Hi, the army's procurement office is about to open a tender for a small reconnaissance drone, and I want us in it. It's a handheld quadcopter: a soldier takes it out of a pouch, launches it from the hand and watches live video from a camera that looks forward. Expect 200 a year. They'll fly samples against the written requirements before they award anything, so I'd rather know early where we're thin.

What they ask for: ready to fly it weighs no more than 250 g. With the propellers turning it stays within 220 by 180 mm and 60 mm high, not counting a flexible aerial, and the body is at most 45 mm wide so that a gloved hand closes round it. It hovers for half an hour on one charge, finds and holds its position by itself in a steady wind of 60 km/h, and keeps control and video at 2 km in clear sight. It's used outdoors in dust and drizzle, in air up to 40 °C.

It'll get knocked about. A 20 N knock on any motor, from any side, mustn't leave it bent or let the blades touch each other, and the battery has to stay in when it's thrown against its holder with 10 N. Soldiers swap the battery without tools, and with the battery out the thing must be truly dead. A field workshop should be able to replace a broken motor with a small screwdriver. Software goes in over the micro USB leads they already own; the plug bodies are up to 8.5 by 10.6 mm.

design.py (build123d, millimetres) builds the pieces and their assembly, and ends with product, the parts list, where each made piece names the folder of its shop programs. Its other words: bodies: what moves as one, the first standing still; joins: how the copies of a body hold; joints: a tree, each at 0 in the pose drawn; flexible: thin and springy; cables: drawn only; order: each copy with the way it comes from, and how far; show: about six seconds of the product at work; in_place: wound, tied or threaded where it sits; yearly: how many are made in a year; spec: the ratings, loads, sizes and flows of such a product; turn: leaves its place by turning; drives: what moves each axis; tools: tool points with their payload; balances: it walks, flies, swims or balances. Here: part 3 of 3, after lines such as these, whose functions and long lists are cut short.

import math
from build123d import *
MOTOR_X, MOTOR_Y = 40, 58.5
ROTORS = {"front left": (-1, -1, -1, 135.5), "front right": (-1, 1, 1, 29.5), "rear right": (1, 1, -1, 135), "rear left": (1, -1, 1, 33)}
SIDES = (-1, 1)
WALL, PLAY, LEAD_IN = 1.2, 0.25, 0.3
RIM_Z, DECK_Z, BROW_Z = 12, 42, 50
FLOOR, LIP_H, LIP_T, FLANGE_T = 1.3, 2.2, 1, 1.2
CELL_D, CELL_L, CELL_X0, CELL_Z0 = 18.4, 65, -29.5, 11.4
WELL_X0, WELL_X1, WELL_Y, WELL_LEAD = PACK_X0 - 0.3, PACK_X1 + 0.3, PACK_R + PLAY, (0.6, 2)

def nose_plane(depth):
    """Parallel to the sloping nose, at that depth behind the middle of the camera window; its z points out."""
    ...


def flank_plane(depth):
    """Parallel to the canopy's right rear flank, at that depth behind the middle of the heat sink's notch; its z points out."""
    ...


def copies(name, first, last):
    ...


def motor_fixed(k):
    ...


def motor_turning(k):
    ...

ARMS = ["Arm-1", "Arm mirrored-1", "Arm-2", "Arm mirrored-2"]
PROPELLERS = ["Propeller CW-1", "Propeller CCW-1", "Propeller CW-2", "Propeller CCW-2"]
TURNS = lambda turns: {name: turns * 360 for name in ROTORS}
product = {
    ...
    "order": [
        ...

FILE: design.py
        *[step for k, name in enumerate(ROTORS, 1) for step in (
            {"group": f"{name} arm", "steps": [
                {"put": [ARMS[k - 1]]},  # the motor's crimped leads are drawn through it, then pushed into their plug
                {"put": motor_fixed(k) + motor_turning(k), "from": [0, 0, 1], "travel": 15},
                {"put": copies("Motor screw", 4 * k - 3, 4 * k), "from": [0, 0, -1], "travel": 10}]},
            {"put": [f"@{name} arm"], "from": [0, 0, 1], "travel": 15})],  # onto its two spigots
        {"group": "core", "steps": [
            {"put": ["Cradle-1"]},
            {"put": copies("Insert", 1, 8), "from": [0, 0, 1], "travel": 25},
            {"put": copies("Insert", 13, 14), "from": [0, -1, 0], "travel": 8},
            {"put": copies("Insert", 15, 16), "from": [0, 1, 0], "travel": 8},
            {"put": copies("Insert", 17, 22), "from": [-1, 0, 0], "travel": 8},
            {"put": ["Battery socket-1"], "path": [[-8, 0, 0], [0, 0, -26]]},  # its four supply leads are soldered on first, and threaded up through the tower's roof
            {"group": "transmitter", "steps": [{"put": ["Video transmitter-1"]}, {"put": ["Heat sink-1"], "from": list(flank_plane(0).z_dir), "travel": 8}]},
            {"put": ["@transmitter"], "from": list(-flank_plane(0).x_dir), "travel": 20},
            {"put": ["Control receiver-1"], "from": [0, -1, 0], "travel": 12},
            *[step for k, side in enumerate(SIDES, 1) for step in (
                {"group": f"motor board {k}", "steps": [
                    {"put": [f"Motor board-{k}"]},
                    {"put": [f"Side connector-{k}", *copies("Motor socket", 2 * k - 1, 2 * k)], "from": [0, side, 0], "travel": 8}]},
                {"put": [f"@motor board {k}"], "path": [[0, side * 2, 0], [0, 0, 28]]},  # its two supply leads are soldered in before it goes on its pegs
                {"put": copies("Driver screw", 2 * k - 1, 2 * k), "from": [0, side, 0], "travel": 12})],
            {"group": "eye", "steps": [
                {"put": ["Camera holder-1"]},
                {"put": ["Camera-1", "Camera lens-1"], "from": [1, 0, 0], "travel": 18},
                {"put": ["Satellite module-1"], "from": [0, 0, 1], "travel": 8},
                {"put": ["Lens gasket-1"], "from": list(nose_plane(0).z_dir), "travel": 8}]},
            {"put": ["@eye"], "from": [-1, 0, 0], "travel": 15},
            {"put": copies("Board screw", 5, 6), "from": [-1, 0, 0], "travel": 18},
            {"group": "flight controller", "steps": [
                {"put": ["Flight board-1"]},
                {"put": [*copies("Connector 6", 1, 2), *copies("Connector 4", 1, 2), "Connector 10-1", "USB socket-1"], "from": [-1, 0, 0], "travel": 8},
                {"put": copies("Grommet", 1, 4), "from": [-1, 0, 0], "travel": 12},
                {"put": copies("Spacer", 1, 4), "from": [-1, 0, 0], "travel": 12}]},
            {"put": ["@flight controller"], "from": [-1, 0, 0], "travel": 15},
            {"put": copies("Board screw", 1, 4), "from": [-1, 0, 0], "travel": 18}]},
        {"put": ["@core"], "from": [0, 0, 1], "travel": 35},
        {"put": copies("Arm screw", 1, 8), "from": [0, 0, -1], "travel": 25},
        *[{"put": copies("Motor plug", 2 * k - 1, 2 * k), "from": [0, side, 0], "travel": 8} for k, side in enumerate(SIDES, 1)],
        {"group": "cover", "steps": [{"put": ["Canopy-1"]}, {"put": copies("Insert", 9, 12), "from": [0, 0, -1], "travel": 8},
                                     {"put": ["Video antenna-1"], "path": [[0, 4.5, 0], [-8, 0, 0], [0, 0, -22]]}]},
        {"put": ["@cover"], "from": [0, 0, 1], "travel": 42},
        {"put": ["Aerial-1"], "in_place": "threaded"},  # it is soldered on first, and drawn out through the tail as the canopy comes down
        {"put": copies("Frame screw", 1, 4), "from": [0, 0, -1], "travel": 18},
        {"put": ["USB bung-1"], "from": [0, 0, -1], "travel": 8},
        {"put": PROPELLERS, "from": [0, 0, 1], "travel": 25},  # before the pack, while the craft is dead
        {"put": copies("Propeller screw", 1, 8), "from": [0, 0, 1], "travel": 15},
        {"group": "pack", "steps": [
            *[{"group": f"cell {k}", "steps": [{"put": [f"Cell-{k}"]}, {"put": [f"Pole ring-{k}"], "from": [way, 0, 0], "travel": 8},
                                               {"put": [f"Cell liner-{k}"], "from": [0, 0, way], "travel": 12}]} for k, way in ((1, 1), (2, -1))],
            {"put": ["@cell 1"]},
            {"put": ["@cell 2"], "from": [0, 0, 1], "travel": 20},
            {"put": ["Protection board-1"], "from": [0, 1, 0], "travel": 8},
            {"put": ["Link strip-1"], "from": [-1, 0, 0], "travel": 8},
            {"put": ["Cell tab-1", "Plus lead-1", "Minus lead-1"], "from": [1, 0, 0], "travel": 8},
            {"put": ["Pack cap-1"], "from": [1, 0, 0], "travel": 20},
            {"put": ["Battery plug-1"], "from": [0, 0, 1], "travel": 38},
            {"put": ["Potting-1"], "in_place": "poured"},
            {"put": ["Pack insulator-1"], "from": [-1, 0, 0], "travel": 8},
            {"put": ["Pack sleeve-1"], "from": [-1, 0, 0], "travel": 70},
            {"put": ["Pull ribbon-1"], "in_place": "wound"}]},
        {"put": ["@pack"], "from": [0, 0, -1], "travel": 42},
        {"group": "door", "steps": [{"put": ["Hatch-1"]}, {"put": copies("Battery pad", 1, 4), "from": [0, 0, 1], "travel": 12}]},
        {"put": ["@door"], "turn": {"at": [WELL_X0 - PLAY, 0, FLOOR], "axis": [0, 1, 0], "angle": 20}, "from": [0.94, 0, -0.34], "travel": 15},
    ],
    "show": [
        {"move": TURNS(1), "seconds": 1.2},
        {"move": TURNS(5), "seconds": 1.6, "steady": True},
        {"move": {name: (11 if hand > 0 else 8) * 360 for name, (_, _, hand, _) in ROTORS.items()}, "seconds": 1.6, "steady": True},
        {"move": {name: (16 if hand > 0 else 13) * 360 for name, (_, _, hand, _) in ROTORS.items()}, "seconds": 1.6, "steady": True},
    ],
    # Loads: a knock of ten times the weight on one motor, up, down, forward and inward, and the pack on its hatch at the same rate
    "spec": {"grams": 214, "volts": 7.2, "watts": 41.6, "run_hours": 0.5,
             "loads": [*[{"on": "Arm-2", "newtons": 20, "way": way, "at": [MOTOR_X, MOTOR_Y, RIM_Z]} for way in ([0, 0, -1], [0, 0, 1], [-1, 0, 0], [0, -1, 0])],
                       {"on": "Hatch-1", "newtons": 10, "way": [0, 0, -1], "at": [CELL_X0 + CELL_L / 2, 0, FLOOR]}]},
}
